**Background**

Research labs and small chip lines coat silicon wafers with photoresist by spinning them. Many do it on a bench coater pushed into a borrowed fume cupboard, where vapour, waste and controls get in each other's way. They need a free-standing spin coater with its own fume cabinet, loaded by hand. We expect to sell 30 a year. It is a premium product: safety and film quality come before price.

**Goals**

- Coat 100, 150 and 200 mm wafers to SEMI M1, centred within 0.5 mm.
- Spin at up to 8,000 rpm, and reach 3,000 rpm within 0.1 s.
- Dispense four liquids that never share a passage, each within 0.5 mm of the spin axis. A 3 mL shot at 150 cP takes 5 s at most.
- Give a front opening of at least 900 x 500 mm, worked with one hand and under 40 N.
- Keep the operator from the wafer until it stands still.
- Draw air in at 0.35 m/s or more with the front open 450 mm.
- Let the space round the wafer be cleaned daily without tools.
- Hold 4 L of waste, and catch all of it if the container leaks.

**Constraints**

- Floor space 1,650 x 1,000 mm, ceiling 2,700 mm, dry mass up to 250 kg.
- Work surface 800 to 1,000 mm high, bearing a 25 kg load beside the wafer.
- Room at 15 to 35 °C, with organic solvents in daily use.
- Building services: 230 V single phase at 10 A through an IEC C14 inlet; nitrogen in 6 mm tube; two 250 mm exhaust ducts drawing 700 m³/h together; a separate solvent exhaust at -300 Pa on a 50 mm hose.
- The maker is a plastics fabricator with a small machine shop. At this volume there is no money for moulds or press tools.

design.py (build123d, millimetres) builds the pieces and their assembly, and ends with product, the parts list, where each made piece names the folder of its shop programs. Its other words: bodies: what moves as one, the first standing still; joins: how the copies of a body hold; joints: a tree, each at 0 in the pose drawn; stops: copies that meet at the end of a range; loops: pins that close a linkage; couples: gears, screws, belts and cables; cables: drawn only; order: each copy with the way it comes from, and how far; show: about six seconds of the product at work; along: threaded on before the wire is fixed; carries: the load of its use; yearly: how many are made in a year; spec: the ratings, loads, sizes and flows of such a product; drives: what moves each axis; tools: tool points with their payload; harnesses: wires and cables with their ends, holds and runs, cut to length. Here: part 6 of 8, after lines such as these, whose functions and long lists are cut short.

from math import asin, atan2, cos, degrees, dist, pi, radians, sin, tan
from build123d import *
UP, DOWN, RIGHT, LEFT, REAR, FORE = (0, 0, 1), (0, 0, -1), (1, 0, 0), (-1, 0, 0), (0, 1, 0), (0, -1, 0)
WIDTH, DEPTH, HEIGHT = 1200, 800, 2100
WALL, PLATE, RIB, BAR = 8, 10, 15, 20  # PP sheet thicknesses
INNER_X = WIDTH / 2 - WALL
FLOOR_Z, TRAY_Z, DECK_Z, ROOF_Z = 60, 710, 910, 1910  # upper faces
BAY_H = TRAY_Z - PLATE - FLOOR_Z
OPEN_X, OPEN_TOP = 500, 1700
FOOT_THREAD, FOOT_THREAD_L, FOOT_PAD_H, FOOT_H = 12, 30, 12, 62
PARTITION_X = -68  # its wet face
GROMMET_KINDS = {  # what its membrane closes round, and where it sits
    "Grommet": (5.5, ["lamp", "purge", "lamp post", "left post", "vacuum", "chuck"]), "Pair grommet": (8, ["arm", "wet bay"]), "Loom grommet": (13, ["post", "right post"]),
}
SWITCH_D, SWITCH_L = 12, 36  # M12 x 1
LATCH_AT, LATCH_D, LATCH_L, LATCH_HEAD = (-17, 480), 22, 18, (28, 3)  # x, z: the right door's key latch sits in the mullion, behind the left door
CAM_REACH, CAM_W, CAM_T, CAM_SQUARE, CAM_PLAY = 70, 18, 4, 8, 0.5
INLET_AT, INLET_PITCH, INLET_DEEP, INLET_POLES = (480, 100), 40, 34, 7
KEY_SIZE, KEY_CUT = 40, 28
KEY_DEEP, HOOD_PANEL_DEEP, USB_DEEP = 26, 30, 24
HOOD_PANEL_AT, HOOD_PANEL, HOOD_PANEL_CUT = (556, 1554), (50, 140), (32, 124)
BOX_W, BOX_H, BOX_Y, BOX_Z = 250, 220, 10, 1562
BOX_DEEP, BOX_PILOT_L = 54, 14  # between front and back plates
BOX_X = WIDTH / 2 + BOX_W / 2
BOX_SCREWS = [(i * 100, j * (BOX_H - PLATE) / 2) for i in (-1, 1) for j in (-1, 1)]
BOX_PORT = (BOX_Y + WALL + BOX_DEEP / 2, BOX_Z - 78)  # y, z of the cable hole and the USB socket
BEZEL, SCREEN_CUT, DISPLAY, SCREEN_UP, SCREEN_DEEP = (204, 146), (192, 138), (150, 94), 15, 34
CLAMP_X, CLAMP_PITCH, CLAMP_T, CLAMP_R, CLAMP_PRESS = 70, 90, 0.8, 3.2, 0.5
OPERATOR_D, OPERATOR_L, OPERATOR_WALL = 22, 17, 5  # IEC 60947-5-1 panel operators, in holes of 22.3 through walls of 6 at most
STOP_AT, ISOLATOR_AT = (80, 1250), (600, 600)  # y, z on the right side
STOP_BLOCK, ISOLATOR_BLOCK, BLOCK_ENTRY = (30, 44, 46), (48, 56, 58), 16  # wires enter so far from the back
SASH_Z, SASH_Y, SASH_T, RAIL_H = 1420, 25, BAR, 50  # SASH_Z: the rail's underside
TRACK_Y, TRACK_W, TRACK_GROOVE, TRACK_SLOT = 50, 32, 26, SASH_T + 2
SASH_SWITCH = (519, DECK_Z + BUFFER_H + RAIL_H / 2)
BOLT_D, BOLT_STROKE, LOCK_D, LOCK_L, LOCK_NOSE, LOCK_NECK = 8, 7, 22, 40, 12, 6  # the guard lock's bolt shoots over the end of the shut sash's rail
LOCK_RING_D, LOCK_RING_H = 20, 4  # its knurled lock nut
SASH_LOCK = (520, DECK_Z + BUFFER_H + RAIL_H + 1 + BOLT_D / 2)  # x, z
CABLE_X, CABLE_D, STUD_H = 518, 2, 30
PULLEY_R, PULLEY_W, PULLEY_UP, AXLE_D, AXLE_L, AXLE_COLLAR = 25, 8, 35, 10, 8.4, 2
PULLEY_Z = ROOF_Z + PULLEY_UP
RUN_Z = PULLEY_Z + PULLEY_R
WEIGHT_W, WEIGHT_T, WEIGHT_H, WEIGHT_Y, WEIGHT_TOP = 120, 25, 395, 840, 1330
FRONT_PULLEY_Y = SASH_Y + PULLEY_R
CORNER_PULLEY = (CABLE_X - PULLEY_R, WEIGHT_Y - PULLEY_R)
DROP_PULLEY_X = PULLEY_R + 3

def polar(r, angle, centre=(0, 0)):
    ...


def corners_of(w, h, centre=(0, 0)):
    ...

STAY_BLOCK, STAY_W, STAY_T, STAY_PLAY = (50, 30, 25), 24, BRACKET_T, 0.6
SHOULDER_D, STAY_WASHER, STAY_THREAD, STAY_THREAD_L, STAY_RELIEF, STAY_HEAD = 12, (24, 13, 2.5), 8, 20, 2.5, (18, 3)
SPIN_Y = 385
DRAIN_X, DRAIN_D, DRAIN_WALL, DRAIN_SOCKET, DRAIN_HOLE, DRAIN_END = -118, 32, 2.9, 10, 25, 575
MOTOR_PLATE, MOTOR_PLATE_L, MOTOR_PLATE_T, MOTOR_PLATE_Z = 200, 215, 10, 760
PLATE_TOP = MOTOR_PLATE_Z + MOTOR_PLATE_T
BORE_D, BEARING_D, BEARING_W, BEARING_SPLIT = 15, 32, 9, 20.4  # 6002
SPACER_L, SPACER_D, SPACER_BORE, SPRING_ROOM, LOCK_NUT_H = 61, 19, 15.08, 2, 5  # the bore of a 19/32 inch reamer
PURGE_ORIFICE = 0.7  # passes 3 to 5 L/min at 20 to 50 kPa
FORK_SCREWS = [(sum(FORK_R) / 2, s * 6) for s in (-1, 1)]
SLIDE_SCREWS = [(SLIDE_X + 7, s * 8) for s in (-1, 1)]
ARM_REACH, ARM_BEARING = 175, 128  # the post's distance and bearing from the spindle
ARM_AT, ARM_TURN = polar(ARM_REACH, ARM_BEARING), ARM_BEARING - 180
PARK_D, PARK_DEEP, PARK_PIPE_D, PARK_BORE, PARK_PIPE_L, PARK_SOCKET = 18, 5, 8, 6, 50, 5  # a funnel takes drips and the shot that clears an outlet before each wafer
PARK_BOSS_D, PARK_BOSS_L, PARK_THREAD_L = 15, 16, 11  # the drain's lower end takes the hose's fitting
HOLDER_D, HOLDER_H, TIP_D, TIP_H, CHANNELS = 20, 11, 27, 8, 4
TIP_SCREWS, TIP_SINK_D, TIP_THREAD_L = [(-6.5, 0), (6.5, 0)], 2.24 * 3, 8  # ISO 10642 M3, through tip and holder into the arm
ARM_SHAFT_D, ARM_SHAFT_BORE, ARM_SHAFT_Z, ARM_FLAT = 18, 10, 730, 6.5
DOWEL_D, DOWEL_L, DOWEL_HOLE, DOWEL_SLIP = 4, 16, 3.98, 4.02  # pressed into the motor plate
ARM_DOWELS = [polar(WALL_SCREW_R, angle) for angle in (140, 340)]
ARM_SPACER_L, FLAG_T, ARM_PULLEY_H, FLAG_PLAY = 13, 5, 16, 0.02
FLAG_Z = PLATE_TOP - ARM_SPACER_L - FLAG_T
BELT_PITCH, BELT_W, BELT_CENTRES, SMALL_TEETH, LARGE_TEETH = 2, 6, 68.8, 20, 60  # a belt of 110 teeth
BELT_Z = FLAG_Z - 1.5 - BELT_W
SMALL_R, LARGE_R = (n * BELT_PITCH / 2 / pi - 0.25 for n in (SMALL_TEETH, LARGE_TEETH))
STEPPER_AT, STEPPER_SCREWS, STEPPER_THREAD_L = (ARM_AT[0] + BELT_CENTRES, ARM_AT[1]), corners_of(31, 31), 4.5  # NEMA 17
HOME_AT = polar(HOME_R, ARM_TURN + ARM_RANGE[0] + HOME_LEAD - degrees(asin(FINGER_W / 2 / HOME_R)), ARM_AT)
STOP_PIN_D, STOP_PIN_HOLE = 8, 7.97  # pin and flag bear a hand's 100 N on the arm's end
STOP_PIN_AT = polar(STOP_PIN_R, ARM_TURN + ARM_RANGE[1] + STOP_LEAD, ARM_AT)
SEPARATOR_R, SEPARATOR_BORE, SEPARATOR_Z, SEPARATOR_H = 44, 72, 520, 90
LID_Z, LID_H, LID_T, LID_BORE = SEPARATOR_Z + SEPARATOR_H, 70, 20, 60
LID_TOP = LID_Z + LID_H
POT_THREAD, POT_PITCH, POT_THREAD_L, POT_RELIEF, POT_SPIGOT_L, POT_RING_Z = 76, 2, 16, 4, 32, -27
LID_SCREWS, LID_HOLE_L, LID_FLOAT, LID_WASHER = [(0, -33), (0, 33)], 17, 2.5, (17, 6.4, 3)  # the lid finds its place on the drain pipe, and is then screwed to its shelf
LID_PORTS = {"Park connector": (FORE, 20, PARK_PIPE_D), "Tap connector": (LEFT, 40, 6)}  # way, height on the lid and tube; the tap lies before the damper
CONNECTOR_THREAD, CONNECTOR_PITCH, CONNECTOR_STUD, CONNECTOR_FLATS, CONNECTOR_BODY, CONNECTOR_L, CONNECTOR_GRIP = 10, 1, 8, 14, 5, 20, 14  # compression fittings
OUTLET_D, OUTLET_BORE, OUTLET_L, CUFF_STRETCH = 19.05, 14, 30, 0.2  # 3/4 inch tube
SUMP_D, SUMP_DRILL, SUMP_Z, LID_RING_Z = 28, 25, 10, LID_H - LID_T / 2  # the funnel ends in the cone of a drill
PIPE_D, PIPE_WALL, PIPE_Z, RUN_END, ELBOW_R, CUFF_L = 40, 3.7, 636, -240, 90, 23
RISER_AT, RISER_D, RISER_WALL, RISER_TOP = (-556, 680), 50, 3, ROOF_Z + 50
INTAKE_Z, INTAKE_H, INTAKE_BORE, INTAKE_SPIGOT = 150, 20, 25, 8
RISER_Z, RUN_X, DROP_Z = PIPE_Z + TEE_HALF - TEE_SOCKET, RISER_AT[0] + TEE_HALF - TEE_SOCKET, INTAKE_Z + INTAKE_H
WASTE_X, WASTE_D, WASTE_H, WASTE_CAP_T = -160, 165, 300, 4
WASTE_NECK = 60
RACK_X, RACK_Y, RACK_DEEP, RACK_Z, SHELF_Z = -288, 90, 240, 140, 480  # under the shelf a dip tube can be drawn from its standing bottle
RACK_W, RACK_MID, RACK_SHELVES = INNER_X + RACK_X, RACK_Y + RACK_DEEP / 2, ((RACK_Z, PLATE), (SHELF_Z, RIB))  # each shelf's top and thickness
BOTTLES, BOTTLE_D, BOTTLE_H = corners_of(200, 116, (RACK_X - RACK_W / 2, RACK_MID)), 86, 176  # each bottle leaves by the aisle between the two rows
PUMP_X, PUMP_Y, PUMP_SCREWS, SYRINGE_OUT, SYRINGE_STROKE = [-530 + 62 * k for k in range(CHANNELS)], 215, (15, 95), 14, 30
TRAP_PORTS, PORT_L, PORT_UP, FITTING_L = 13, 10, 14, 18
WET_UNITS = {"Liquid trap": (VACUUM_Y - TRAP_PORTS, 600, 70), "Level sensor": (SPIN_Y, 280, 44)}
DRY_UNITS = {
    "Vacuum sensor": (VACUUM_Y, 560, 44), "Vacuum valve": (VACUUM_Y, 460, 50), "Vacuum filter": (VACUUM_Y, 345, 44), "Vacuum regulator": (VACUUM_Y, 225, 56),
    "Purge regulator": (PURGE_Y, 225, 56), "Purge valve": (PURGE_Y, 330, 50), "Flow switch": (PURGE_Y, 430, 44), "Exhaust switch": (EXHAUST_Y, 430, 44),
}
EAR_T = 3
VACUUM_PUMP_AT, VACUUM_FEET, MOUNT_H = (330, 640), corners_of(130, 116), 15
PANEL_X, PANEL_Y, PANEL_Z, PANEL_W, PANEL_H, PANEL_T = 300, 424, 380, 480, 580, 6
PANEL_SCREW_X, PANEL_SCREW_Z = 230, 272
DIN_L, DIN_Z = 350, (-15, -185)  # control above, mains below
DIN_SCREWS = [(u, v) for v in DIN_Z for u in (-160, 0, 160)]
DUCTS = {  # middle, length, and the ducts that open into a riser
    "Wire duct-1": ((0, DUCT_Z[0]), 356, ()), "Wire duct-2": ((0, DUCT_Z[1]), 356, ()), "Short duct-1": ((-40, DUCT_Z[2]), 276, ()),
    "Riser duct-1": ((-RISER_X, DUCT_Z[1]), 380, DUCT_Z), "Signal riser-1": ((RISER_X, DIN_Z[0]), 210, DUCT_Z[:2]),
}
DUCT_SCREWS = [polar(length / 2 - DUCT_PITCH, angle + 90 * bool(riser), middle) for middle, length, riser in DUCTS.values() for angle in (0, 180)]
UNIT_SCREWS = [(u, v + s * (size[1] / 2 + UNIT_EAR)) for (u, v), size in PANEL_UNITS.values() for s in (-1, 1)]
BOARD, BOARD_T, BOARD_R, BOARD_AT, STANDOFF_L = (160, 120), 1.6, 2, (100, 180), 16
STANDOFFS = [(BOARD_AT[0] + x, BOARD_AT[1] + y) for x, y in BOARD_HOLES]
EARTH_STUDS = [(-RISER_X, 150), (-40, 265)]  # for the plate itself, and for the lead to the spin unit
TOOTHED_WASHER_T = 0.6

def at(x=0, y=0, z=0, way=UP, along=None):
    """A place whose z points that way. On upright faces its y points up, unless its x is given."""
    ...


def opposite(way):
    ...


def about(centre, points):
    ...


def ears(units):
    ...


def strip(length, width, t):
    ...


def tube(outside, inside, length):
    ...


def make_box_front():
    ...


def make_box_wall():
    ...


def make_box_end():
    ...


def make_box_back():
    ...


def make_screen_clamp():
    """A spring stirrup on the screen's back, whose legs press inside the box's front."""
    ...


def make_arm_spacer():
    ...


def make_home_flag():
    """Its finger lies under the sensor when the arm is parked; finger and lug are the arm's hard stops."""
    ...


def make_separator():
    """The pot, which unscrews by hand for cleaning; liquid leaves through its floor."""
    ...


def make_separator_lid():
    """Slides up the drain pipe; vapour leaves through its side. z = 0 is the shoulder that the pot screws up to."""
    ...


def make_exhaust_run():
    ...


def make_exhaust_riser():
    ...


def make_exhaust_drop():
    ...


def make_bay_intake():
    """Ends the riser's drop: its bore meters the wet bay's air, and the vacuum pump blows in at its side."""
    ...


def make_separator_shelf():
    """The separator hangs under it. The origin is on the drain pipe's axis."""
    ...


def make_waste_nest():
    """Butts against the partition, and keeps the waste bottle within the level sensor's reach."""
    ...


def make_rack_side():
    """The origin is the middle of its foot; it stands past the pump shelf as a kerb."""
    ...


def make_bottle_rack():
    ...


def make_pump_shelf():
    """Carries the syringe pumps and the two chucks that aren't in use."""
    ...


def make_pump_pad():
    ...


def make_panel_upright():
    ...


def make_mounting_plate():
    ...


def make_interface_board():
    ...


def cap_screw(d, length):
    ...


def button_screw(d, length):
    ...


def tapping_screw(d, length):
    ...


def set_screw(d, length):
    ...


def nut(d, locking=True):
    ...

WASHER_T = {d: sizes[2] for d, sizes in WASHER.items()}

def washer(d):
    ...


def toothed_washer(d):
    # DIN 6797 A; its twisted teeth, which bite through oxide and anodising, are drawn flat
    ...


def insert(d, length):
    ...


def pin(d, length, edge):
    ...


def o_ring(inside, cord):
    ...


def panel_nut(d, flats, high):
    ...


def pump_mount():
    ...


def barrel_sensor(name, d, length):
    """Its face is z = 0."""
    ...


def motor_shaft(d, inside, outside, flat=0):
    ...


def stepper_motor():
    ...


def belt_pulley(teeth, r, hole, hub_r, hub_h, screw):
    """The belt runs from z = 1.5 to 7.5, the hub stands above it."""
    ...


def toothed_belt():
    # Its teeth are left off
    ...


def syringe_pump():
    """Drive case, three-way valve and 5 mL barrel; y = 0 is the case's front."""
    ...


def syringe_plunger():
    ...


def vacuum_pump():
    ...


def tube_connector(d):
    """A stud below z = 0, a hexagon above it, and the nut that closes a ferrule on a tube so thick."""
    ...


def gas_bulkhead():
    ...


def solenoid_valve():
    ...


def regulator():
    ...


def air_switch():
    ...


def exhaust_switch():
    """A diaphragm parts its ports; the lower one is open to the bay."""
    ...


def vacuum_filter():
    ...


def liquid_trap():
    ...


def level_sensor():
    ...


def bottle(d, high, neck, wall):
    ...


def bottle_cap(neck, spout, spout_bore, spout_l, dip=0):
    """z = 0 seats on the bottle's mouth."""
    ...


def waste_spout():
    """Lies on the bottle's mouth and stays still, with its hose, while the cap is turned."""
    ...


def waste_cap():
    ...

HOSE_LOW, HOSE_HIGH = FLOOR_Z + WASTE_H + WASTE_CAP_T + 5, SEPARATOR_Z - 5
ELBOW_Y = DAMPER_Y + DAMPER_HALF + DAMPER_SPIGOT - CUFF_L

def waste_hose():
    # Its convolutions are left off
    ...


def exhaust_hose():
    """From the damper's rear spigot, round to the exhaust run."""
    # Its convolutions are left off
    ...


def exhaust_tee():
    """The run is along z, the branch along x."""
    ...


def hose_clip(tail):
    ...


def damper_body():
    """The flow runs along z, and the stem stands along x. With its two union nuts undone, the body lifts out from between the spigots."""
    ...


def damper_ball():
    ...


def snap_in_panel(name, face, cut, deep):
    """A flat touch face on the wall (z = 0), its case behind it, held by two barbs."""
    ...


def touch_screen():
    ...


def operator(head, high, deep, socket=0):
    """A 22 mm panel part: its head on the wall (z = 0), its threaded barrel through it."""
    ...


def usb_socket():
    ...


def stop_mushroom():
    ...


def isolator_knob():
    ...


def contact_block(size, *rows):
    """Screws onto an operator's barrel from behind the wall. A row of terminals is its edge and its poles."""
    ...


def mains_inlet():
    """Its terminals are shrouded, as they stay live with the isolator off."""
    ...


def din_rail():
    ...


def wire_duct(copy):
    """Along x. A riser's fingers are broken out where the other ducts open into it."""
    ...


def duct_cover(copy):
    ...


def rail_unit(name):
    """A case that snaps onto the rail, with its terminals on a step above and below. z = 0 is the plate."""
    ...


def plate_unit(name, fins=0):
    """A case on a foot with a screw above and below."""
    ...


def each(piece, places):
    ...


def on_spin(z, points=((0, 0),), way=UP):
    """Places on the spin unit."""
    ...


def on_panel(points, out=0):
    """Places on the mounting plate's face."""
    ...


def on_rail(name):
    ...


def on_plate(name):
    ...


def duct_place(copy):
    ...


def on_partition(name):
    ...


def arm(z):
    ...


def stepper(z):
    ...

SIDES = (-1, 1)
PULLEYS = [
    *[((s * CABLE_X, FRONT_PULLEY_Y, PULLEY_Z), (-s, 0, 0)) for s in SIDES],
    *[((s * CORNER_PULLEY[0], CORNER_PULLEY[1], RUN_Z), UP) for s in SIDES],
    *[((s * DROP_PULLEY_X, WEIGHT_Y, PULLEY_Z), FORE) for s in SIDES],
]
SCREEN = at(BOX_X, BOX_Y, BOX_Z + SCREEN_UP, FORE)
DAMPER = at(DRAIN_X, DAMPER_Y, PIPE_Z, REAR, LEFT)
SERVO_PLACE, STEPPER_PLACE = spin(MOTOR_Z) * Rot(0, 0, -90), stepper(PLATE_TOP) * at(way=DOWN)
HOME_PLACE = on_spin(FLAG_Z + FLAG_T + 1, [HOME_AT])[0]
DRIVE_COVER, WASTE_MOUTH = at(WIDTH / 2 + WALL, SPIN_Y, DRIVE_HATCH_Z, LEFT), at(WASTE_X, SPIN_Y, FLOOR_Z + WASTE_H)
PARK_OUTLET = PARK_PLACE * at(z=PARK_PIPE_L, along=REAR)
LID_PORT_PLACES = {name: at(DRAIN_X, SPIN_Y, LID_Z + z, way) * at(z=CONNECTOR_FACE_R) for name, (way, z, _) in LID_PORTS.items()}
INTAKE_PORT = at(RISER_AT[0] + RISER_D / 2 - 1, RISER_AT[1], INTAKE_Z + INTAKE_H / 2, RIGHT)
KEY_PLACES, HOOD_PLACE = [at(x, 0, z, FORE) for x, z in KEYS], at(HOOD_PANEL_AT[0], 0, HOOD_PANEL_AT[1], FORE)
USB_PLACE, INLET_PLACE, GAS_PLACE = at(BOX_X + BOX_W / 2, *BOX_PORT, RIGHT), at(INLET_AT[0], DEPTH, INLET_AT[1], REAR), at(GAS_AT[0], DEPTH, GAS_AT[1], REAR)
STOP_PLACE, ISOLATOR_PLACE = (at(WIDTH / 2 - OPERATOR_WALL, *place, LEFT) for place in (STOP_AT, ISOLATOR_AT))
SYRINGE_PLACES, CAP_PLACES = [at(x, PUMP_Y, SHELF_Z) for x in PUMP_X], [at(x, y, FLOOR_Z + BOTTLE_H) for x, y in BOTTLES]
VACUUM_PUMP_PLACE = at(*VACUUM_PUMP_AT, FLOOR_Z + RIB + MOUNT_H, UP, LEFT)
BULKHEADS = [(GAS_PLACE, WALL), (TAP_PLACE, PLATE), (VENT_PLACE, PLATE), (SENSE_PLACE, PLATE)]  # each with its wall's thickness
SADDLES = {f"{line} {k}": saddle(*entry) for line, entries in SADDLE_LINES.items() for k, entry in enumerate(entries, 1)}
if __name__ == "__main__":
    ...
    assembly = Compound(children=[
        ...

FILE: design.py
        *each(pin(DOWEL_D, DOWEL_L, 0.4), on_spin(MOTOR_PLATE_Z, about(ARM_AT, ARM_DOWELS))),  # Arm dowel
        *each(pin(STOP_PIN_D, DOWEL_L, 0.8), on_spin(FLAG_Z + 0.5, [STOP_PIN_AT])),  # Arm stop pin
        arm(PLATE_TOP - ARM_SPACER_L) * make_arm_spacer(),  # Arm spacer-1
        arm(FLAG_Z) * make_home_flag(),  # Home flag-1
        HOME_PLACE * barrel_sensor("Home sensor", 8, 30),  # Home sensor-1
        arm(FLAG_Z) * at(way=DOWN, along=LEFT) * belt_pulley(LARGE_TEETH, LARGE_R, BORE_D, 14, ARM_PULLEY_H - 9, 4),  # Arm pulley-1
        arm(FLAG_Z) * at(0, ARM_FLAT + 6, -(ARM_PULLEY_H + 9) / 2, REAR) * set_screw(4, 6),  # Arm pulley screw-1
        STEPPER_PLACE * stepper_motor(),  # Stepper motor-1
        stepper(PLATE_TOP) * at(way=DOWN, along=LEFT) * motor_shaft(5, 15, 24, flat=15),  # Stepper shaft-1
        *each(washer(3), on_spin(MOTOR_PLATE_Z, about(STEPPER_AT, STEPPER_SCREWS), DOWN)),  # Stepper washer
        *each(cap_screw(3, 14), on_spin(MOTOR_PLATE_Z - WASHER_T[3], about(STEPPER_AT, STEPPER_SCREWS), DOWN)),  # Stepper screw
        stepper(BELT_Z - 1.5) * belt_pulley(SMALL_TEETH, SMALL_R, 5, 7, 6, 3),  # Stepper pulley-1
        stepper(BELT_Z - 1.5) * at(0, 6, 12, REAR) * set_screw(3, 4),  # Stepper pulley screw-1
        *each(toothed_belt(), on_spin(BELT_Z, [ARM_AT])),  # Arm belt
        *each(panel_nut(8, 12, 3), on_spin(PLATE_TOP, [HOME_AT])),  # Sensor nut
        # ---- drain and bowl exhaust
        at(DRAIN_X, SPIN_Y, LID_TOP) * make_separator_shelf(),  # Separator shelf-1
        at(DRAIN_X, SPIN_Y, SEPARATOR_Z) * make_separator(),  # Separator-1
        at(DRAIN_X, SPIN_Y, LID_Z) * make_separator_lid(),  # Separator lid-1
        LID_PORT_PLACES["Park connector"] * tube_connector(LID_PORTS["Park connector"][2]),  # Park connector-1
        PARK_OUTLET * tube_connector(LID_PORTS["Park connector"][2]),  # Park connector-2
        LID_PORT_PLACES["Tap connector"] * tube_connector(LID_PORTS["Tap connector"][2]),  # Tap connector-1
        at(DRAIN_X, SPIN_Y, LID_Z + LID_RING_Z) * o_ring(31, 3),  # Drain O-ring-1
        at(DRAIN_X, SPIN_Y, LID_Z + POT_RING_Z) * o_ring(67, 3),  # Pot O-ring-1
        *each(tube(*LID_WASHER), on_spin(LID_TOP + RIB, about((DRAIN_X, 0), LID_SCREWS))),  # Lid washer
        *each(cap_screw(6, 30), on_spin(LID_TOP + RIB + LID_WASHER[2], about((DRAIN_X, 0), LID_SCREWS))),  # Lid screw
        DAMPER * damper_body(),  # Damper valve-1
        DAMPER * damper_ball(),  # Damper ball-1
        at(DRAIN_X, ELBOW_Y, PIPE_Z) * exhaust_hose(),  # Exhaust hose-1
        *each(hose_clip(PIPE_D), [at(DRAIN_X, ELBOW_Y + 10, PIPE_Z, REAR), at(RUN_END - CUFF_L + 6, RISER_AT[1], PIPE_Z, RIGHT)]),  # Exhaust clip
        at(RUN_X, RISER_AT[1], PIPE_Z, RIGHT) * make_exhaust_run(),  # Exhaust run-1
        at(*RISER_AT, PIPE_Z) * exhaust_tee(),  # Exhaust tee-1
        at(*RISER_AT, RISER_Z) * make_exhaust_riser(),  # Exhaust riser-1
        at(*RISER_AT, DROP_Z) * make_exhaust_drop(),  # Exhaust drop-1
        at(*RISER_AT, INTAKE_Z) * make_bay_intake(),  # Bay intake-1
        INTAKE_PORT * insert(5, 10),  # Intake insert-1
        at(WASTE_X, SPIN_Y, FLOOR_Z) * make_waste_nest(),  # Waste nest-1
        at(WASTE_X, SPIN_Y, FLOOR_Z) * bottle(WASTE_D, WASTE_H, WASTE_NECK, 2),  # Waste bottle-1
        WASTE_MOUTH * waste_spout(),  # Waste spout-1
        WASTE_MOUTH * waste_cap(),  # Waste cap-1
        at(WASTE_X, SPIN_Y, HOSE_LOW) * waste_hose(),  # Waste hose-1
        *each(hose_clip(OUTLET_D), [at(WASTE_X, SPIN_Y, HOSE_LOW + 8), at(DRAIN_X, SPIN_Y, HOSE_HIGH - 22)]),  # Hose clip
        # ---- dispensing
        at(RACK_X, RACK_MID, FLOOR_Z, RIGHT) * make_rack_side(),  # Rack side-1
        at(-INNER_X, RACK_Y, RACK_Z - PLATE) * make_bottle_rack(),  # Bottle rack-1
        at(-INNER_X, RACK_Y, SHELF_Z - RIB) * make_pump_shelf(),  # Pump shelf-1
        *each(bottle(BOTTLE_D, BOTTLE_H, 45, 3), [at(x, y, FLOOR_Z) for x, y in BOTTLES]),  # Resist bottle
        *each(bottle_cap(45, 9, 2, PORT_L, dip=BOTTLE_H - 8), CAP_PLACES),  # Resist cap
        *each(syringe_pump(), SYRINGE_PLACES),  # Syringe pump
        *each(syringe_plunger(), SYRINGE_PLACES),  # Syringe plunger
        *each(cap_screw(4, 20), [at(x, PUMP_Y + v, SHELF_Z - RIB, DOWN) for x in PUMP_X for v in PUMP_SCREWS]),  # Syringe pump screw
        # ---- vacuum and purge
        at(*VACUUM_PUMP_AT, FLOOR_Z) * make_pump_pad(),  # Pump pad-1
        *each(pump_mount(), [at(*VACUUM_PUMP_AT, FLOOR_Z + RIB) * at(x, y) for x, y in VACUUM_FEET]),  # Pump mount
        VACUUM_PUMP_PLACE * vacuum_pump(),  # Vacuum pump-1
        *each(nut(5), [at(*VACUUM_PUMP_AT, FLOOR_Z + RIB + MOUNT_H + EAR_T) * at(x, y) for x, y in VACUUM_FEET]),  # Pump nut
        on_partition("Liquid trap") * liquid_trap(),  # Liquid trap-1
        on_partition("Level sensor") * level_sensor(),  # Level sensor-1
        on_partition("Vacuum sensor") * air_switch(),  # Vacuum sensor-1
        on_partition("Vacuum valve") * solenoid_valve(),  # Vacuum valve-1
        on_partition("Vacuum filter") * vacuum_filter(),  # Vacuum filter-1
        on_partition("Vacuum regulator") * regulator(),  # Vacuum regulator-1
        on_partition("Purge regulator") * regulator(),  # Purge regulator-1
        on_partition("Purge valve") * solenoid_valve(),  # Purge valve-1
        on_partition("Flow switch") * air_switch(),  # Flow switch-1
        on_partition("Exhaust switch") * exhaust_switch(),  # Exhaust switch-1
        *each(tapping_screw(3.5, 13), [at(PARTITION_X - EAR_T, y, z, LEFT) for y, z in ears(WET_UNITS)]),  # Wet side screw
        *each(tapping_screw(3.5, 13), [at(PARTITION_X + PLATE + EAR_T, y, z, RIGHT) for y, z in ears(DRY_UNITS)]),  # Dry side screw
        *each(gas_bulkhead(), [place for place, _ in BULKHEADS]),  # Gas bulkhead
        *each(panel_nut(14, 17, 4), [place * at(z=-wall, way=DOWN) for place, wall in BULKHEADS]),  # Bulkhead nut
        # ---- controls
        *each(snap_in_panel("Touch key", (KEY_SIZE, KEY_SIZE), (KEY_CUT, KEY_CUT), KEY_DEEP), KEY_PLACES),  # Touch key
        HOOD_PLACE * snap_in_panel("Hood controller", HOOD_PANEL, HOOD_PANEL_CUT, HOOD_PANEL_DEEP),  # Hood controller-1
        at(BOX_X, BOX_Y + WALL, BOX_Z, FORE) * make_box_front(),  # Box front-1
        *each(make_box_wall(), [at(BOX_X, BOX_PORT[0], BOX_Z + s * (BOX_H - PLATE) / 2 - PLATE / 2) for s in SIDES]),  # Box wall
        *each(make_box_end(), [at(BOX_X + s * (BOX_W - PLATE) / 2 - PLATE / 2, BOX_PORT[0], BOX_Z, RIGHT) for s in SIDES]),  # Box end
        at(BOX_X, BOX_Y + WALL + BOX_DEEP, BOX_Z, REAR) * make_box_back(),  # Box back-1
        *each(tapping_screw(3.5, 19), [at(BOX_X + u, BOX_Y + 2 * WALL + BOX_DEEP, BOX_Z + v, REAR) for u, v in BOX_SCREWS]),  # Box screw
        SCREEN * touch_screen(),  # Touch screen-1
        SCREEN * at(z=2) * strip(*DISPLAY, 2),  # Display glass-1
        *each(make_screen_clamp(), [SCREEN * at(s * CLAMP_X, 0, -SCREEN_DEEP, DOWN) for s in SIDES]),  # Screen clamp
        *each(button_screw(4, 8), [SCREEN * at(u, v, -SCREEN_DEEP - CLAMP_T, DOWN) for u, v in corners_of(2 * CLAMP_X, CLAMP_PITCH)]),  # Screen screw
        USB_PLACE * usb_socket(),  # USB socket-1
        at(BOX_X + BOX_W / 2 - PLATE, *BOX_PORT, LEFT) * panel_nut(OPERATOR_D, 27, 4),  # USB nut-1
        at(WIDTH / 2, *STOP_AT, RIGHT) * operator(44, 10, OPERATOR_L, socket=14),  # Stop button collar-1
        at(WIDTH / 2, *STOP_AT, RIGHT) * stop_mushroom(),  # Stop button-1
        STOP_PLACE * contact_block(STOP_BLOCK, (-1, 4)),  # Stop contacts-1
        at(WIDTH / 2, *ISOLATOR_AT, RIGHT) * operator(62, 8, OPERATOR_L, socket=8),  # Isolator plate-1
        at(WIDTH / 2, *ISOLATOR_AT, RIGHT) * isolator_knob(),  # Isolator knob-1
        ISOLATOR_PLACE * contact_block(ISOLATOR_BLOCK, (1, 2), (-1, 2)),  # Isolator contacts-1
        INLET_PLACE * mains_inlet(),  # Mains inlet-1
        *each(button_screw(3, 16), [INLET_PLACE * at(s * INLET_PITCH / 2, 0, EAR_T) for s in SIDES]),  # Inlet screw
        *each(nut(3), [INLET_PLACE * at(s * INLET_PITCH / 2, 0, -WALL, DOWN) for s in SIDES]),  # Inlet nut
        # ---- electrical panel
        *each(make_panel_upright(), [at(PANEL_X + s * PANEL_SCREW_X, PANEL_Y + BAR, FLOOR_Z + BAY_H / 2, FORE) for s in SIDES]),  # Panel upright
        at(PANEL_X, PANEL_Y, PANEL_Z, FORE) * make_mounting_plate(),  # Mounting plate-1
        *each(tapping_screw(4.8, 22), on_panel(corners_of(2 * PANEL_SCREW_X, 2 * PANEL_SCREW_Z))),  # Panel screw
        *each(din_rail(), on_panel([(0, v) for v in DIN_Z])),  # DIN rail
        *each(button_screw(4, 6), on_panel(DIN_SCREWS, 1)),  # Rail screw
        *each(wire_duct("Wire duct-1"), [duct_place("Wire duct-1"), duct_place("Wire duct-2")]),  # Wire duct
        duct_place("Short duct-1") * wire_duct("Short duct-1"),  # Short duct-1
        duct_place("Riser duct-1") * wire_duct("Riser duct-1"),  # Riser duct-1
        duct_place("Signal riser-1") * wire_duct("Signal riser-1"),  # Signal riser-1
        *each(button_screw(4, 8), on_panel(DUCT_SCREWS, 2)),  # Duct screw
        *each(duct_cover("Wire duct-1"), [duct_place("Wire duct-1"), duct_place("Wire duct-2")]),  # Wire duct cover
        duct_place("Short duct-1") * duct_cover("Short duct-1"),  # Short duct cover-1
        duct_place("Riser duct-1") * duct_cover("Riser duct-1"),  # Riser duct cover-1
        duct_place("Signal riser-1") * duct_cover("Signal riser-1"),  # Signal riser cover-1
        on_plate("Servo drive") * plate_unit("Servo drive", fins=12),  # Servo drive-1
        on_plate("Braking resistor") * plate_unit("Braking resistor"),  # Braking resistor-1
        on_plate("Stepper driver") * plate_unit("Stepper driver", fins=6),  # Stepper driver-1
        *each(button_screw(4, 8), on_panel(UNIT_SCREWS, EAR_T)),  # Unit screw
        *each(rail_unit("Power supply"), on_rail("Power supply")),  # Power supply
        *each(rail_unit("Control terminals"), on_rail("Control terminals")),  # Control terminals
        *each(rail_unit("Controller"), on_rail("Controller")),  # Controller
        *each(rail_unit("Safety relay"), on_rail("Safety relay")),  # Safety relay
        *each(rail_unit("Terminal row"), on_rail("Terminal row")),  # Terminal row
        *each(rail_unit("Main breaker"), on_rail("Main breaker")),  # Main breaker
        *each(rail_unit("Mains filter"), on_rail("Mains filter")),  # Mains filter
        *each(rail_unit("Branch breaker"), on_rail("Branch breaker")),  # Branch breaker
        *each(rail_unit("Contactor"), on_rail("Contactor")),  # Contactor
        *each(rail_unit("Load relay"), on_rail("Load relay")),  # Load relay
        *each(tube(4.2, 3, STANDOFF_L), on_panel(STANDOFFS, -PANEL_T)),  # Board standoff
        *each(make_interface_board(), on_panel([BOARD_AT], STANDOFF_L - PANEL_T)),  # Interface board
        *each(button_screw(3, 6), on_panel(STANDOFFS, STANDOFF_L - PANEL_T + BOARD_T)),  # Board screw
        *each(pin(5, 20, 0.2), on_panel(EARTH_STUDS, -PANEL_T)),  # Earth stud
        *each(toothed_washer(5), on_panel(EARTH_STUDS)),  # Earth stud washer
        *each(nut(5, locking=False), on_panel(EARTH_STUDS, TOOTHED_WASHER_T)),  # Earth nut
    ])


# ================================================================ product
SHELL, LINING, WORKTOP, WHITE, GREY = "#dfe9f4 plastic", "#b9bcc1 plastic", "#a6abb0 plastic", "#eef0f0 plastic", "#8e9398 plastic"
BLACK, KEY_GREY, SASH_GREY, STEEL, ANODISED = "black plastic", "#9496ab plastic", "#d0d5da plastic", "stainless steel", "#85888c anodised aluminium"


def made(material, finish, *names, **more):
    return {name: {"folder": name.lower().replace(" ", "_"), "material": material, "finish": finish, **more} for name in names}


def standard(size, *names, **more):
    return {name: {"bought": size, **more} for name in names}


def stainless(size, *names):
    return standard(size, *names, material="stainless steel 304", finish=STEEL)


def locked(size, *names):
    """For all that turns or shakes with the spin unit; the patch is DIN 267-28."""
    return stainless(f"{size} with locking patch", *names)


def unit(what, finish, grams, **more):
    return {"bought": what, "finish": finish, "grams": grams, **more}


def thread(male, d, pitch, z0, z1, points=((0, 0),)):
    return [{"male": male, "d": d, "pitch": pitch, "from": [x, y, z0], "to": [x, y, z1]} for x, y in points]

def copies(name, last, first=1):
    return [f"{name}-{k}" for k in range(first, last + 1)]


def joined(how, one, *others):
    return [[other, one, how] for other in others]


def paired(how, first, second):
    return [[a, b, how] for a, b in zip(first, second)]


def put(what, way=None, travel=60, **more):
    step = {"put": [what] if isinstance(what, str) else what, **more}
    return step | {"from": list(way), "travel": travel} if way else step


def lead(what, *moves):
    """A step round corners: each move is a way and a length, from the place outward."""
    return put(what, path=[[v * length for v in way] for way, length in zip(moves[::2], moves[1::2])])


def group(name, *steps):
    return {"group": name, "steps": list(steps)}


def weld_saddles(*walls):
    """The steps that weld the cable saddles to these pieces, one for each face."""
    faces = {}
    for k, (wall, _, way, _, _) in enumerate(SADDLES.values(), 1):
        if wall in walls:
            faces.setdefault(tuple(way), []).append(f"Cable saddle-{k}")
    return [put(saddles, way, 30) for way, saddles in faces.items()]


def with_saddles(wall, *moves):
    name = wall[:-2].lower()
    return group(name, put(wall), *weld_saddles(wall)), lead(f"@{name}", *moves)


def pulley_block(k, bracket, cap):
    name, way = f"pulley block {k}", PULLEYS[k - 1][1]
    stack = [put(copy, way) for copy in (f"Pulley axle-{k}", f"Pulley-{k}", cap, f"Axle screw-{k}")]
    return group(name, put(bracket), *stack, put(f"Axle nut-{k}", opposite(way))), put(f"@{name}", UP, 220)


def bearing(k):
    return [f"Bearing inner ring-{k}", f"Bearing outer ring-{k}"]


def sash_cable(s):
    """From the sash's rail over the front, corner and drop pulleys to the weight's eye."""
    x, drop, inward = s * CABLE_X, s * (DROP_PULLEY_X - PULLEY_R), (-s, 0, 0)
    return {"d": CABLE_D, "finish": STEEL, "through": [
        ["sash", [x, SASH_Y, SASH_Z + RAIL_H + STUD_H], UP],
        ["cabinet", [x, SASH_Y, PULLEY_Z], UP], ["cabinet", [x, FRONT_PULLEY_Y, RUN_Z], REAR],
        ["cabinet", [x, CORNER_PULLEY[1], RUN_Z], REAR], ["cabinet", [s * CORNER_PULLEY[0], WEIGHT_Y, RUN_Z], inward],
        ["cabinet", [s * DROP_PULLEY_X, WEIGHT_Y, RUN_Z], inward], ["cabinet", [drop, WEIGHT_Y, PULLEY_Z], DOWN],
        ["counterweight", [drop, WEIGHT_Y, WEIGHT_TOP + 36], DOWN],  # a swaged loop with a thimble passes through the eye
    ]}


SERVO = "AC servo motor 60 mm flange 230 V 750 W, 1.2 N m, 10000 rpm, with 17-bit safety encoder"
STEPPER = "stepper motor NEMA 17 x 40, 24 V 1.5 A, 0.4 N m"
SYRINGE = "syringe pump module 24 V 20 W, stepper and lead screw actuator, 30 mm stroke, 5 mL barrel, three-way PTFE valve"
FAN = "fan 120 x 25 with brushless motor, 24 V 3 W"
LIFT = "electric slide 28 x 28, 24 V 7 W, stepper and lead screw actuator with encoder, 60 mm stroke, RS-485"
SASH_BOLT = "guard lock M12 x 1, solenoid actuator 24 V 4 W, bevelled latch bolt locked by its spring, with monitoring contact and hand release"
LATCH = "quarter-turn cam latch M22 x 1.5 for a square key, with detents"
WASTE_CAP = "swivel cap 60 with a hose tail of 19"
BALL_VALVE = "true-union PP ball valve d40, spigot ends, PTFE seats"
HMI = "7 inch touch screen 24 V 8 W"
STOP = "emergency stop button 22 mm, mushroom 40, latching"
ISOLATOR = "isolator switch handle 22 mm, lockable"
ALONG_ARM, BESIDE_ARM = (*polar(1, ARM_TURN), 0), (*polar(1, ARM_TURN + 90), 0)
CHANNEL, DOORS = range(1, CHANNELS + 1), [(1, "left", -1), (2, "right", 1)]
GAUGES = ["Centring gauge-1", "Centring gauge 150-1"]
DUCT_COVERS = [copy.replace("-", " cover-") for copy in DUCTS]

PIECES = {
    # ---- made
    **made("PP", SHELL, "Front", "Left side", "Right side", "Floor", "Plinth rib", "Partition", "Mullion", "Sump dam", "Drip tray", "Deck rib", "Cross rib", "Roof",
           "Service cover", "Wet bay cover", "Left door", "Right door", "Hinge seat", "Box front", "Box wall", "Box end", "Box back", "Weight guide", "Catch bar",
           "Separator shelf", "Rack side", "Bottle rack", "Pump shelf", "Pump pad", "Panel upright", "Post cover", "Cable saddle",
           "Foot block", "Jamb", "Lintel", "Gauge cradle", "Cradle foot", "Weight guard", "Waste nest", "Magnet plug", "Drive cover", "Window frame", "Latch keeper"),
    **made("PP", SHELL, "Stay block", threads=thread(False, STAY_THREAD, 1.25, 0, -STAY_BLOCK[2])),
    **made("PP", LINING, "Back", "Left liner", "Right liner", "Liner cover", "Lower baffle", "Upper baffle", "Baffle hook", "Baffle peg"),
    **made("PP", SASH_GREY, "Left track", "Sash rail", "Sash stile", "Sash top rail"),
    **made("PP", SASH_GREY, "Right track", threads=[
        {"male": False, "d": SWITCH_D, "pitch": 1, "from": [x - OPEN_X, TRACK_Y, z - DECK_Z], "to": [x - OPEN_X, SASH_Y + TRACK_SLOT / 2, z - DECK_Z]} for x, z in (SASH_SWITCH, SASH_LOCK)]),
    **made("PP", WORKTOP, "Deck", "Door pull"),
    **made("PP", GREY, "Exhaust collar", "Upstand", "Drain pipe", "Exhaust run", "Exhaust riser", "Exhaust drop", "Bay intake"),
    **made("PP", WHITE, "Spin flange", "Bowl", "Drain baffle", "Drain peg", "Bayonet peg"),
    **made("PP", WHITE, "Park drain", threads=thread(False, CONNECTOR_THREAD, CONNECTOR_PITCH, PARK_PIPE_L, PARK_PIPE_L - PARK_THREAD_L)),
    **made("PP", WHITE, "Separator", threads=thread(False, POT_THREAD, POT_PITCH, SEPARATOR_H, SEPARATOR_H - POT_THREAD_L)),
    **made("PP", WHITE, "Separator lid", threads=thread(True, POT_THREAD, POT_PITCH, 0, -POT_THREAD_L) + thread(False, 6, 1, LID_H, LID_H - LID_HOLE_L, LID_SCREWS)),
    **made("HDPE", WHITE, "Splash ring", "Centring gauge", "Centring gauge 150", "Centring gauge 100"),
    **made("PTFE", WHITE, "Air ring"),
    **made("PEEK", BLACK, "Nozzle tip"),
    **made("PEEK", "#d9d2c3 plastic", "Pin cap"),
    **made("acetal (POM)", WHITE, "Hinge leaf", "Pulley", "Pin guide"),
    **made("acetal (POM)", BLACK, "Arm cover"),
    **made("soda-lime glass", "clear", "Sash pane", "Header pane", "Lamp window"),  # a glazier toughens them after cutting
    **made("foam", "light grey foam", "Flange gasket", "Lamp gasket", "Hatch gasket", "Drive gasket", "Well gasket"),  # soft closed-cell EPDM (25 kPa), self-adhesive on one side
    **made("stainless steel 304", STEEL, "Pulley axle", "Front bracket", "Corner bracket", "Adjuster bracket", "Adjuster slider", "Clamp plate", "Cable keeper",
           "Home flag", "Bearing spacer", "Arm spacer", "Door stay"),
    **made("stainless spring steel 301", STEEL, "Screen clamp", flexible=True),
    **made("brass C360", "nickel", "Stay screw", threads=thread(True, STAY_THREAD, 1.25, 0, -STAY_THREAD_L)),  # runs dry in the stainless stay
    **made("stainless steel 316", STEEL, "Arm shaft", "Lift pin", "Nozzle holder"),
    **made("stainless steel 17-4PH", STEEL, "Spindle"),
    **made("aluminium 6061-T6", ANODISED, "Chuck 200", "Chuck 150", "Chuck 100", "Arm hub"),
    **made("aluminium 6061-T6", ANODISED, "Arm", threads=thread(False, 3, 0.5, 0, TIP_THREAD_L, about((ARM_REACH, 0), TIP_SCREWS))),
    **made("aluminium 6061-T6", "anodised aluminium", "Spindle housing", "Bearing cap", "Seal housing", "Lantern", "Motor plate", "Plate post", "Arm housing"),
    **made("mild steel S235", "dark grey paint", "Counterweight"),
    **made("aluminium 5052-H32", "aluminium", "Mounting plate", "Lift fork"),
    **made("FR4", "green plastic", "Interface board"),
    **made("HDPE", WHITE, "Gauge foot", "Gauge handle"),
    **made("rubber EPDM", "black rubber", "Nozzle gland"),
    # ---- standard parts
    **locked("ISO4762 M3x12", "Fork screw"),
    **locked("ISO4762 M3x14", "Stepper screw"),
    **locked("ISO4762 M3x16", "Cap screw"),
    **locked("ISO4762 M3x35", "Seal housing screw"),
    **locked("ISO4762 M4x16", "Slide screw"),
    **locked("ISO4762 M5x20", "Bowl screw", "Motor screw"),
    **locked("ISO4762 M5x30", "Lantern screw"),
    **locked("ISO4762 M6x20", "Post screw"),
    **locked("ISO7380 M4x20", "Arm housing screw"),
    **locked("ISO7380 M6x10", "Latch screw"),
    **locked("ISO10642 M3x20", "Tip screw"),
    **locked("ISO4026 M3x4", "Stepper pulley screw"),
    **locked("ISO4026 M4x5", "Arm set screw"),
    **locked("ISO4026 M4x6", "Arm pulley screw"),
    **locked("ISO4026 M6x8", "Hub set screw"),
    **stainless("ISO4762 M4x20", "Syringe pump screw"),
    **stainless("ISO4762 M4x50", "Fan screw"),
    **stainless("ISO4762 M5x20", "Bracket screw"),
    **stainless("ISO4762 M6x20", "Sash stop screw"),
    **stainless("ISO4762 M6x30", "Lid screw"),
    **stainless("ISO7380 M3x6", "Board screw"),
    **stainless("ISO7380 M3x16", "Inlet screw"),
    **stainless("ISO7380 M4x6", "Rail screw"),
    **stainless("ISO7380 M4x8", "Unit screw", "Earth screw", "Duct screw", "Screen screw"),
    **stainless("ISO7380 M5x12", "Liner cover screw"),
    **stainless("ISO7380 M5x16", "Post cover screw", "Cover screw", "Drive cover screw"),
    **stainless("ISO7380 M6x25", "Axle screw", "Adjuster screw"),
    **stainless("ISO10642 M3x10", "Catch screw"),
    **stainless("TAPPING 3.5x13", "Wet side screw", "Dry side screw", "Window screw"),
    **stainless("TAPPING 3.5x16", "Lamp screw"),
    **stainless("TAPPING 3.5x19", "Box screw"),
    **stainless("TAPPING 3.5x32", "Stile screw", "Gauge screw"),
    **stainless("TAPPING 4.2x22", "Hinge screw"),
    **stainless("TAPPING 4.8x22", "Panel screw"),
    **stainless("TAPPING 4.8x38", "Catch bar screw"),
    **stainless("ISO10511 M3", "Inlet nut"),
    **stainless("ISO10511 M4", "Stud nut", "Fan nut"),
    **stainless("ISO7040 M5", "Bracket nut", "Pump nut"),
    **stainless("ISO7040 M6", "Axle nut"),
    **stainless("ISO4032 M5", "Earth nut"),
    **stainless("ISO7089 M3", "Stepper washer"),
    **stainless("ISO7089 M4", "Stud washer"),
    **stainless("ISO7089 M5", "Bracket washer", "Bowl washer"),
    **stainless("ISO7089 M6", "Axle washer"),
    **stainless("ISO2338 4x24", "Drive pin"),
    **stainless("ISO2338 4x16", "Arm dowel"),
    **stainless("ISO2338 8x16", "Arm stop pin"),
    **standard("NYLON M6", "Hinge washer"),
    **standard("NYLON M12", "Stay washer"),
    **standard("INSERT M5x8", "Cover insert", "Post cover insert", "Liner cover insert", "Drive cover insert"),
    **standard("INSERT M5x10", "Bowl insert", "Intake insert"),
    **standard("INSERT M6x10", "Flange insert", "Post insert"),
    **standard("STANDOFF M3x16", "Board standoff"),
    **standard("STUD M5x20", "Earth stud"),
    **standard("MAGNET 6x3", "Switch magnet"),
    **standard("BEARING 6002 C3", "Bearing inner ring", "Bearing outer ring"),
    **standard("ORING 285x3", "Bowl O-ring", material="rubber EPDM"),  # EPDM bears the resists' esters and ketones
    **standard("ORING 50x2.5", "Housing O-ring", material="rubber EPDM"),
    **standard("ORING 31x3", "Drain O-ring", material="rubber EPDM"),
    **standard("ORING 67x3", "Pot O-ring", material="rubber EPDM"),
    **standard("ORING 9x1.5", "Chuck O-ring", material="rubber EPDM"),
    # ---- bought hardware and drives
    "Hinge pin": unit("half-length grooved pin ISO 8745, 6 x 40", STEEL, 9, material="stainless steel 303"),
    "Catch magnet": unit("neodymium magnet 12 x 4, countersunk for M3, of a north and south pair", "nickel", 3),
    **{kind: unit(f"membrane cable entry IP66 for a 32 hole in a 10 wall, pierced for {line} mm", "black rubber", 8, material="rubber EPDM") for kind, (line, _) in GROMMET_KINDS.items()},
    "Pin wiper": unit("wiper grommet for a 6 rod, 10 hole in a 10 wall", "black rubber", 1, material="rubber EPDM"),
    "Flange screw": unit("knurled thumb screw DIN 464 M6 x 20 with locking patch", STEEL, 28, threads=thread(True, 6, 1, 0, -20)),
    "Lid washer": unit("thick washer DIN 7349, 6.4 x 17 x 3", STEEL, 5),
    "Latch housing": unit(LATCH, "chrome", 35, threads=thread(True, LATCH_D, 1.5, 0, LATCH_L)),
    "Latch barrel": unit(LATCH, "chrome", 18, threads=thread(False, 6, 1, LATCH_L + CAM_T - 0.5, LATCH_L - 8)),
    "Latch cam": unit("flat cam 70 for a quarter-turn latch", "zinc steel", 42),
    "Latch nut": unit("panel nut M22 x 1.5", "zinc steel", 8, threads=thread(False, LATCH_D, 1.5, 0, 4)),
    "Levelling foot": unit("levelling foot M12 x 50 with hexagon socket, pad 36", STEEL, 75, threads=thread(True, FOOT_THREAD, 1.75, FOOT_PAD_H, FOOT_H)),
    "Earth stud washer": unit("toothed lock washer DIN 6797 A 5.3", STEEL, 0.2),
    "Earth screw washer": unit("toothed lock washer DIN 6797 A 4.3", STEEL, 0.1),
    "Setting block": unit("glazing block 8 x 5 x 4", "light grey rubber", 0.2, material="rubber EPDM"),
    "Pane packer": unit("self-adhesive glazing packer 40 x 5 x 2, 90 Shore A", "light grey rubber", 0.5, material="rubber EPDM"),
    "Sash buffer": unit("rubber buffer 12 x 20 with M4 stud", "light grey rubber", 4, material="rubber EPDM", threads=thread(True, 4, 0.7, 0, 10)),
    "Cable stud": unit("swage stud M4 for 2 mm wire rope", STEEL, 11, threads=thread(True, 4, 0.7, 15 - RAIL_H, -RAIL_H - 9)),
    "Eye bolt": unit("eye bolt DIN 580 M8", STEEL, 55, threads=thread(True, 8, 1.25, 0, -13)),
    "Lock nut": unit("self-locking shaft nut KM2, M15 x 1", STEEL, 10, threads=thread(False, BORE_D, 1, 0, LOCK_NUT_H)),
    "Spindle nut": unit("thin hexagon nut M15 x 1, 19 across flats, with locking patch", STEEL, 5, threads=thread(False, BORE_D, 1, 0, LOCK_NUT_H)),  # a box spanner of 26 enters the bore
    "Circlip": unit("circlip DIN 472, 32 x 1.2", "spring steel", 2, material="spring steel", flexible=True),
    "Preload spring": unit("wave spring washer for a 32 bore, 0.4 thick, 3.2 free, 60 N at 2", "spring steel", 0.7, material="spring steel", flexible=True),
    "Vacuum seal": unit("PTFE rotary lip seal 12 x 22 x 7", "dark grey plastic", 4, material="PTFE"),
    "Arm seal": unit("V-ring face seal VA-18", "black rubber", 1, material="rubber EPDM"),
    "Coupling": unit("bellows coupling 32 x 35 with clamp hubs, bores 12 and 14, 5 N m", "aluminium", 55),
    "Servo motor": unit(SERVO, "black paint", 1800),
    "Servo shaft": unit(SERVO, "steel", 60),
    "Stepper motor": unit(STEPPER, "black paint", 274, threads=thread(False, 3, 0.5, 0, -STEPPER_THREAD_L, STEPPER_SCREWS)),
    "Stepper shaft": unit(STEPPER, "steel", 6),
    "Lift slide": unit(LIFT, "aluminium", 310, threads=thread(False, 4, 0.7, 0, -8, SLIDE_SCREWS)),
    "Lift carriage": unit(LIFT, BLACK, 30, threads=thread(False, 3, 0.5, 0, -8, FORK_SCREWS)),
    "Arm pulley": unit("timing pulley GT2, 60 teeth, bore 15", "aluminium", 32, threads=[{"male": False, "d": 4, "pitch": 0.7, "from": [0, BORE_D / 2, 12.5], "to": [0, 14, 12.5]}]),
    "Stepper pulley": unit("timing pulley GT2, 20 teeth, bore 5", "aluminium", 6, threads=[{"male": False, "d": 3, "pitch": 0.5, "from": [0, 2.5, 12], "to": [0, 7, 12]}]),
    "Arm belt": unit("timing belt GT2 220 x 6", "black rubber", 2, material="rubber CR"),
    "Home sensor": unit("inductive sensor M8 x 1 with plug, 24 V PNP", STEEL, 15, threads=thread(True, 8, 1, 0, 30)),
    "Interlock switch": unit("two-channel magnetic safety sensor M12 x 1, 24 V", BLACK, 20, threads=thread(True, SWITCH_D, 1, 0, SWITCH_L)),
    "Switch nut": unit("sensor lock nut M12 x 1", "nickel", 4, threads=thread(False, SWITCH_D, 1, 0, 4)),
    "Sash lock": unit(SASH_BOLT, STEEL, 95, threads=thread(True, SWITCH_D, 1, LOCK_NECK, -LOCK_NOSE)),
    "Sash lock nut": unit("knurled ring nut M12 x 1", "nickel", 6, threads=thread(False, SWITCH_D, 1, 0, LOCK_RING_H)),  # fingers tighten it: the post has no room for a spanner
    "Sash bolt": unit(SASH_BOLT, STEEL, 13),
    "Sensor nut": unit("sensor lock nut M8 x 1", "nickel", 2, threads=thread(False, 8, 1, 0, 3)),
    "Fan frame": unit(FAN, BLACK, 110),
    "Fan rotor": unit(FAN, BLACK, 50),
    "Fan guard": unit("finger guard for a 120 fan", BLACK, 30),
    "Filter grille": unit("filter holder 120 x 120 with grille", BLACK, 40, material="ABS"),
    "Filter mat": unit("open-cell filter mat 130 x 8", "dark grey foam", 3, material="foam"),
    # ---- bought fluid parts
    "Syringe pump": unit(SYRINGE, "aluminium", 860, threads=thread(False, 4, 0.7, 0, 8, [(0, v) for v in PUMP_SCREWS])),
    "Syringe plunger": unit(SYRINGE, STEEL, 40),
    "Resist bottle": unit("amber bottle 500 mL, GL45", "#6b3a12 plastic", 330, material="glass", threads=thread(True, 45, 4, BOTTLE_H - 16, BOTTLE_H)),
    "Resist cap": unit("vented cap GL45 with tube port and dip tube", "blue plastic", 18, material="PP", threads=thread(False, 45, 4, -16, 0)),
    "Waste bottle": unit("waste bottle 5 L, neck 60", WHITE, 320, material="HDPE", threads=thread(True, WASTE_NECK, 6, WASTE_H - 16, WASTE_H)),
    "Waste cap": unit(WASTE_CAP, BLACK, 18, material="PP", threads=thread(False, WASTE_NECK, 6, -16, 0)),
    "Waste spout": unit(WASTE_CAP, WHITE, 12, material="PP"),
    "Waste hose": unit("convoluted PTFE hose, 19 bore, cuffed", WHITE, 40, material="PTFE", flexible=True),
    "Hose clip": unit("worm-drive hose clip 16 to 25", STEEL, 14),
    "Exhaust hose": unit("convoluted PTFE hose, 40 bore, cuffed", WHITE, 110, material="PTFE", flexible=True),
    "Exhaust clip": unit("worm-drive hose clip 32 to 50", STEEL, 20),
    "Exhaust tee": unit("PP reducing tee d50 x 40, welding sockets", GREY, 110, material="PP"),
    "Damper valve": unit(BALL_VALVE, GREY, 200, material="PP"),
    "Damper ball": unit(BALL_VALVE, "red plastic", 50, material="PP"),
    "Vacuum pump": unit("oil-free diaphragm vacuum pump 230 V 60 W, 30 L/min, -90 kPa, with thermal cut-out", "grey paint", 3600),
    "Pump mount": unit("rubber mount 20 x 15, two M5 studs", "black rubber", 14, threads=thread(True, 5, 0.8, 0, -12) + thread(True, 5, 0.8, MOUNT_H, MOUNT_H + 12)),
    "Liquid trap": unit("vacuum liquid trap 100 mL, 6 mm ports", WHITE, 130, material="PP"),
    "Level sensor": unit("flat capacitive level sensor 24 V PNP", BLACK, 20),
    "Vacuum sensor": unit("vacuum sensor 0 to -100 kPa, 24 V PNP, 6 mm ports", BLACK, 45),  # set to -70 kPa, which the spindle waits for
    "Vacuum valve": unit("3/2 solenoid valve for vacuum 24 V 4 W, normally open, 6 mm ports", BLACK, 140),  # stays open if the mains fail
    "Vacuum filter": unit("vacuum filter 5 um with check valve, 6 mm ports", WHITE, 35),  # if the pump stops, it shuts the trap's 100 mL in as a reservoir while the wafer coasts
    "Vacuum regulator": unit("vacuum regulator -100 to -1 kPa, 6 mm ports", GREY, 135),
    "Purge regulator": unit("pressure regulator 20 to 200 kPa, 6 mm ports", GREY, 135),
    "Purge valve": unit("2/2 solenoid valve 24 V 4 W, 6 mm ports", BLACK, 140),
    "Flow switch": unit("gas flow sensor 0.2 to 10 L/min, 24 V PNP, 6 mm ports", BLACK, 55),
    "Exhaust switch": unit("differential pressure sensor 20 to 500 Pa, 24 V PNP, 6 mm ports", BLACK, 55),  # on above 30 Pa; the bowl's full draught gives 78
    **{name: unit(f"PP compression fitting M10 x 1 with sealing edge, for {d} mm tube", WHITE, 3, material="PP", threads=thread(True, CONNECTOR_THREAD, CONNECTOR_PITCH, 0, -CONNECTOR_STUD))
       for name, (_, _, d) in LID_PORTS.items()},
    "Push fitting": unit("push-in fitting M5 for 6 mm tube", "nickel", 6, threads=thread(True, 5, 0.8, 0, -4)),
    "Purge orifice": unit(f"push-in fitting M5 for 6 mm tube, with a fixed orifice of {PURGE_ORIFICE}", "nickel", 6, threads=thread(True, 5, 0.8, 0, -4)),
    "Gas bulkhead": unit("bulkhead push-in union for 6 mm tube, M14 x 1", "nickel", 28, threads=thread(True, 14, 1, 0, -22)),
    "Bulkhead nut": unit("panel nut M14 x 1", "nickel", 4, threads=thread(False, 14, 1, 0, 4)),
    # ---- bought electrics
    "Touch key": unit("capacitive touch key 40 x 40, 24 V, snap-in", KEY_GREY, 20),
    "Hood controller": unit("fume hood airflow and lamp controller 50 x 140, 24 V 2 W, snap-in", "#9a9fc0 plastic", 110),
    "Touch screen": unit(HMI, "#2b3033 plastic", 530, threads=thread(False, 4, 0.7, -SCREEN_DEEP, 10 - SCREEN_DEEP, corners_of(2 * CLAMP_X, CLAMP_PITCH))),
    "Display glass": unit(HMI, "#aac6fa plastic", 70),
    "USB socket": unit("panel USB 2.0 socket 22 mm with cap", BLACK, 15, threads=thread(True, OPERATOR_D, 1, 0, -24)),
    "USB nut": unit("panel nut M22 x 1", BLACK, 2, threads=thread(False, OPERATOR_D, 1, 0, 4)),
    "Stop button collar": unit(STOP, "yellow plastic", 25, threads=thread(True, OPERATOR_D, 1, 0, -OPERATOR_L)),
    "Stop button": unit(STOP, "red plastic", 15),
    "Stop contacts": unit("contact block 2 NC, 24 V, with fixing collar", BLACK, 40, threads=thread(False, OPERATOR_D, 1, 0, 14)),
    "Isolator plate": unit(ISOLATOR, "yellow plastic", 30, threads=thread(True, OPERATOR_D, 1, 0, -OPERATOR_L)),
    "Isolator knob": unit(ISOLATOR, "red plastic", 15),
    "Isolator contacts": unit("two-pole isolator switch block IEC 60947-3, 230 V 20 A, with screw terminals and fixing collar", GREY, 90, threads=thread(False, OPERATOR_D, 1, 0, 14)),
    "Mains inlet": unit("IEC C14 inlet 250 V 10 A, flanged, with shrouded screw terminals", BLACK, 18),
    "Lamp": unit("yellow LED luminaire 230 V 18 W, 600 long", "white paint", 650),
    "DIN rail": unit(f"DIN rail 35 x 7.5 x {DIN_L}", "zinc steel", 120),
    **{copy[:-2]: unit(f"slotted wiring duct 40 x 60 x {length}", GREY, round(0.27 * length), material="PVC") for copy, (_, length, _) in DUCTS.items()},
    **{f"{copy[:-2]} cover": unit(f"cover for wiring duct, 40 x {length}", GREY, round(0.1 * length), material="PVC") for copy, (_, length, _) in DUCTS.items()},
    "Servo drive": unit("servo amplifier 230 V 750 W, 24 V logic, EtherCAT, two-channel safe torque off and safe standstill monitor", "dark grey plastic", 1200),
    "Braking resistor": unit("braking resistor 50 ohm 100 W with thermal cut-out", "aluminium", 280),
    "Mains filter": unit("rail mains filter 250 V 10 A", GREY, 250),
    "Stepper driver": unit("stepper driver 24 V 2 A", BLACK, 200),
    "Power supply": unit("rail power supply 230 V to 24 V 130 W, class II", "dark grey plastic", 310),
    "Controller": unit("programmable controller 24 V 10 W, 14 inputs, 10 outputs, pulse axis, EtherCAT, two RS-485", "dark grey plastic", 520),
    "Safety relay": unit("configurable safety relay 24 V, four two-channel and four single inputs, reset, guard-lock and timed outputs", "yellow plastic", 400),
    "Load relay": unit("relay 24 V coil, 230 V 8 A, on a rail socket", "blue plastic", 65),
    "Main breaker": unit("residual-current breaker 230 V C10, 30 mA, two poles", WHITE, 200),
    "Branch breaker": unit("circuit breaker 230 V C4, one pole and neutral", WHITE, 110),
    "Contactor": unit("contactor 20 A, two poles and mirror contact, 24 V coil with diode", GREY, 220),
    "Terminal row": unit("feed-through terminal block 2.5 mm2, 800 V 24 A, row of 12, six of them for earth", GREY, 110),
    "Control terminals": unit("feed-through terminal block 2.5 mm2, 24 A, bridged rows of 3 and 5, the second earthed through the rail", "#3a62b0 plastic", 70),
}
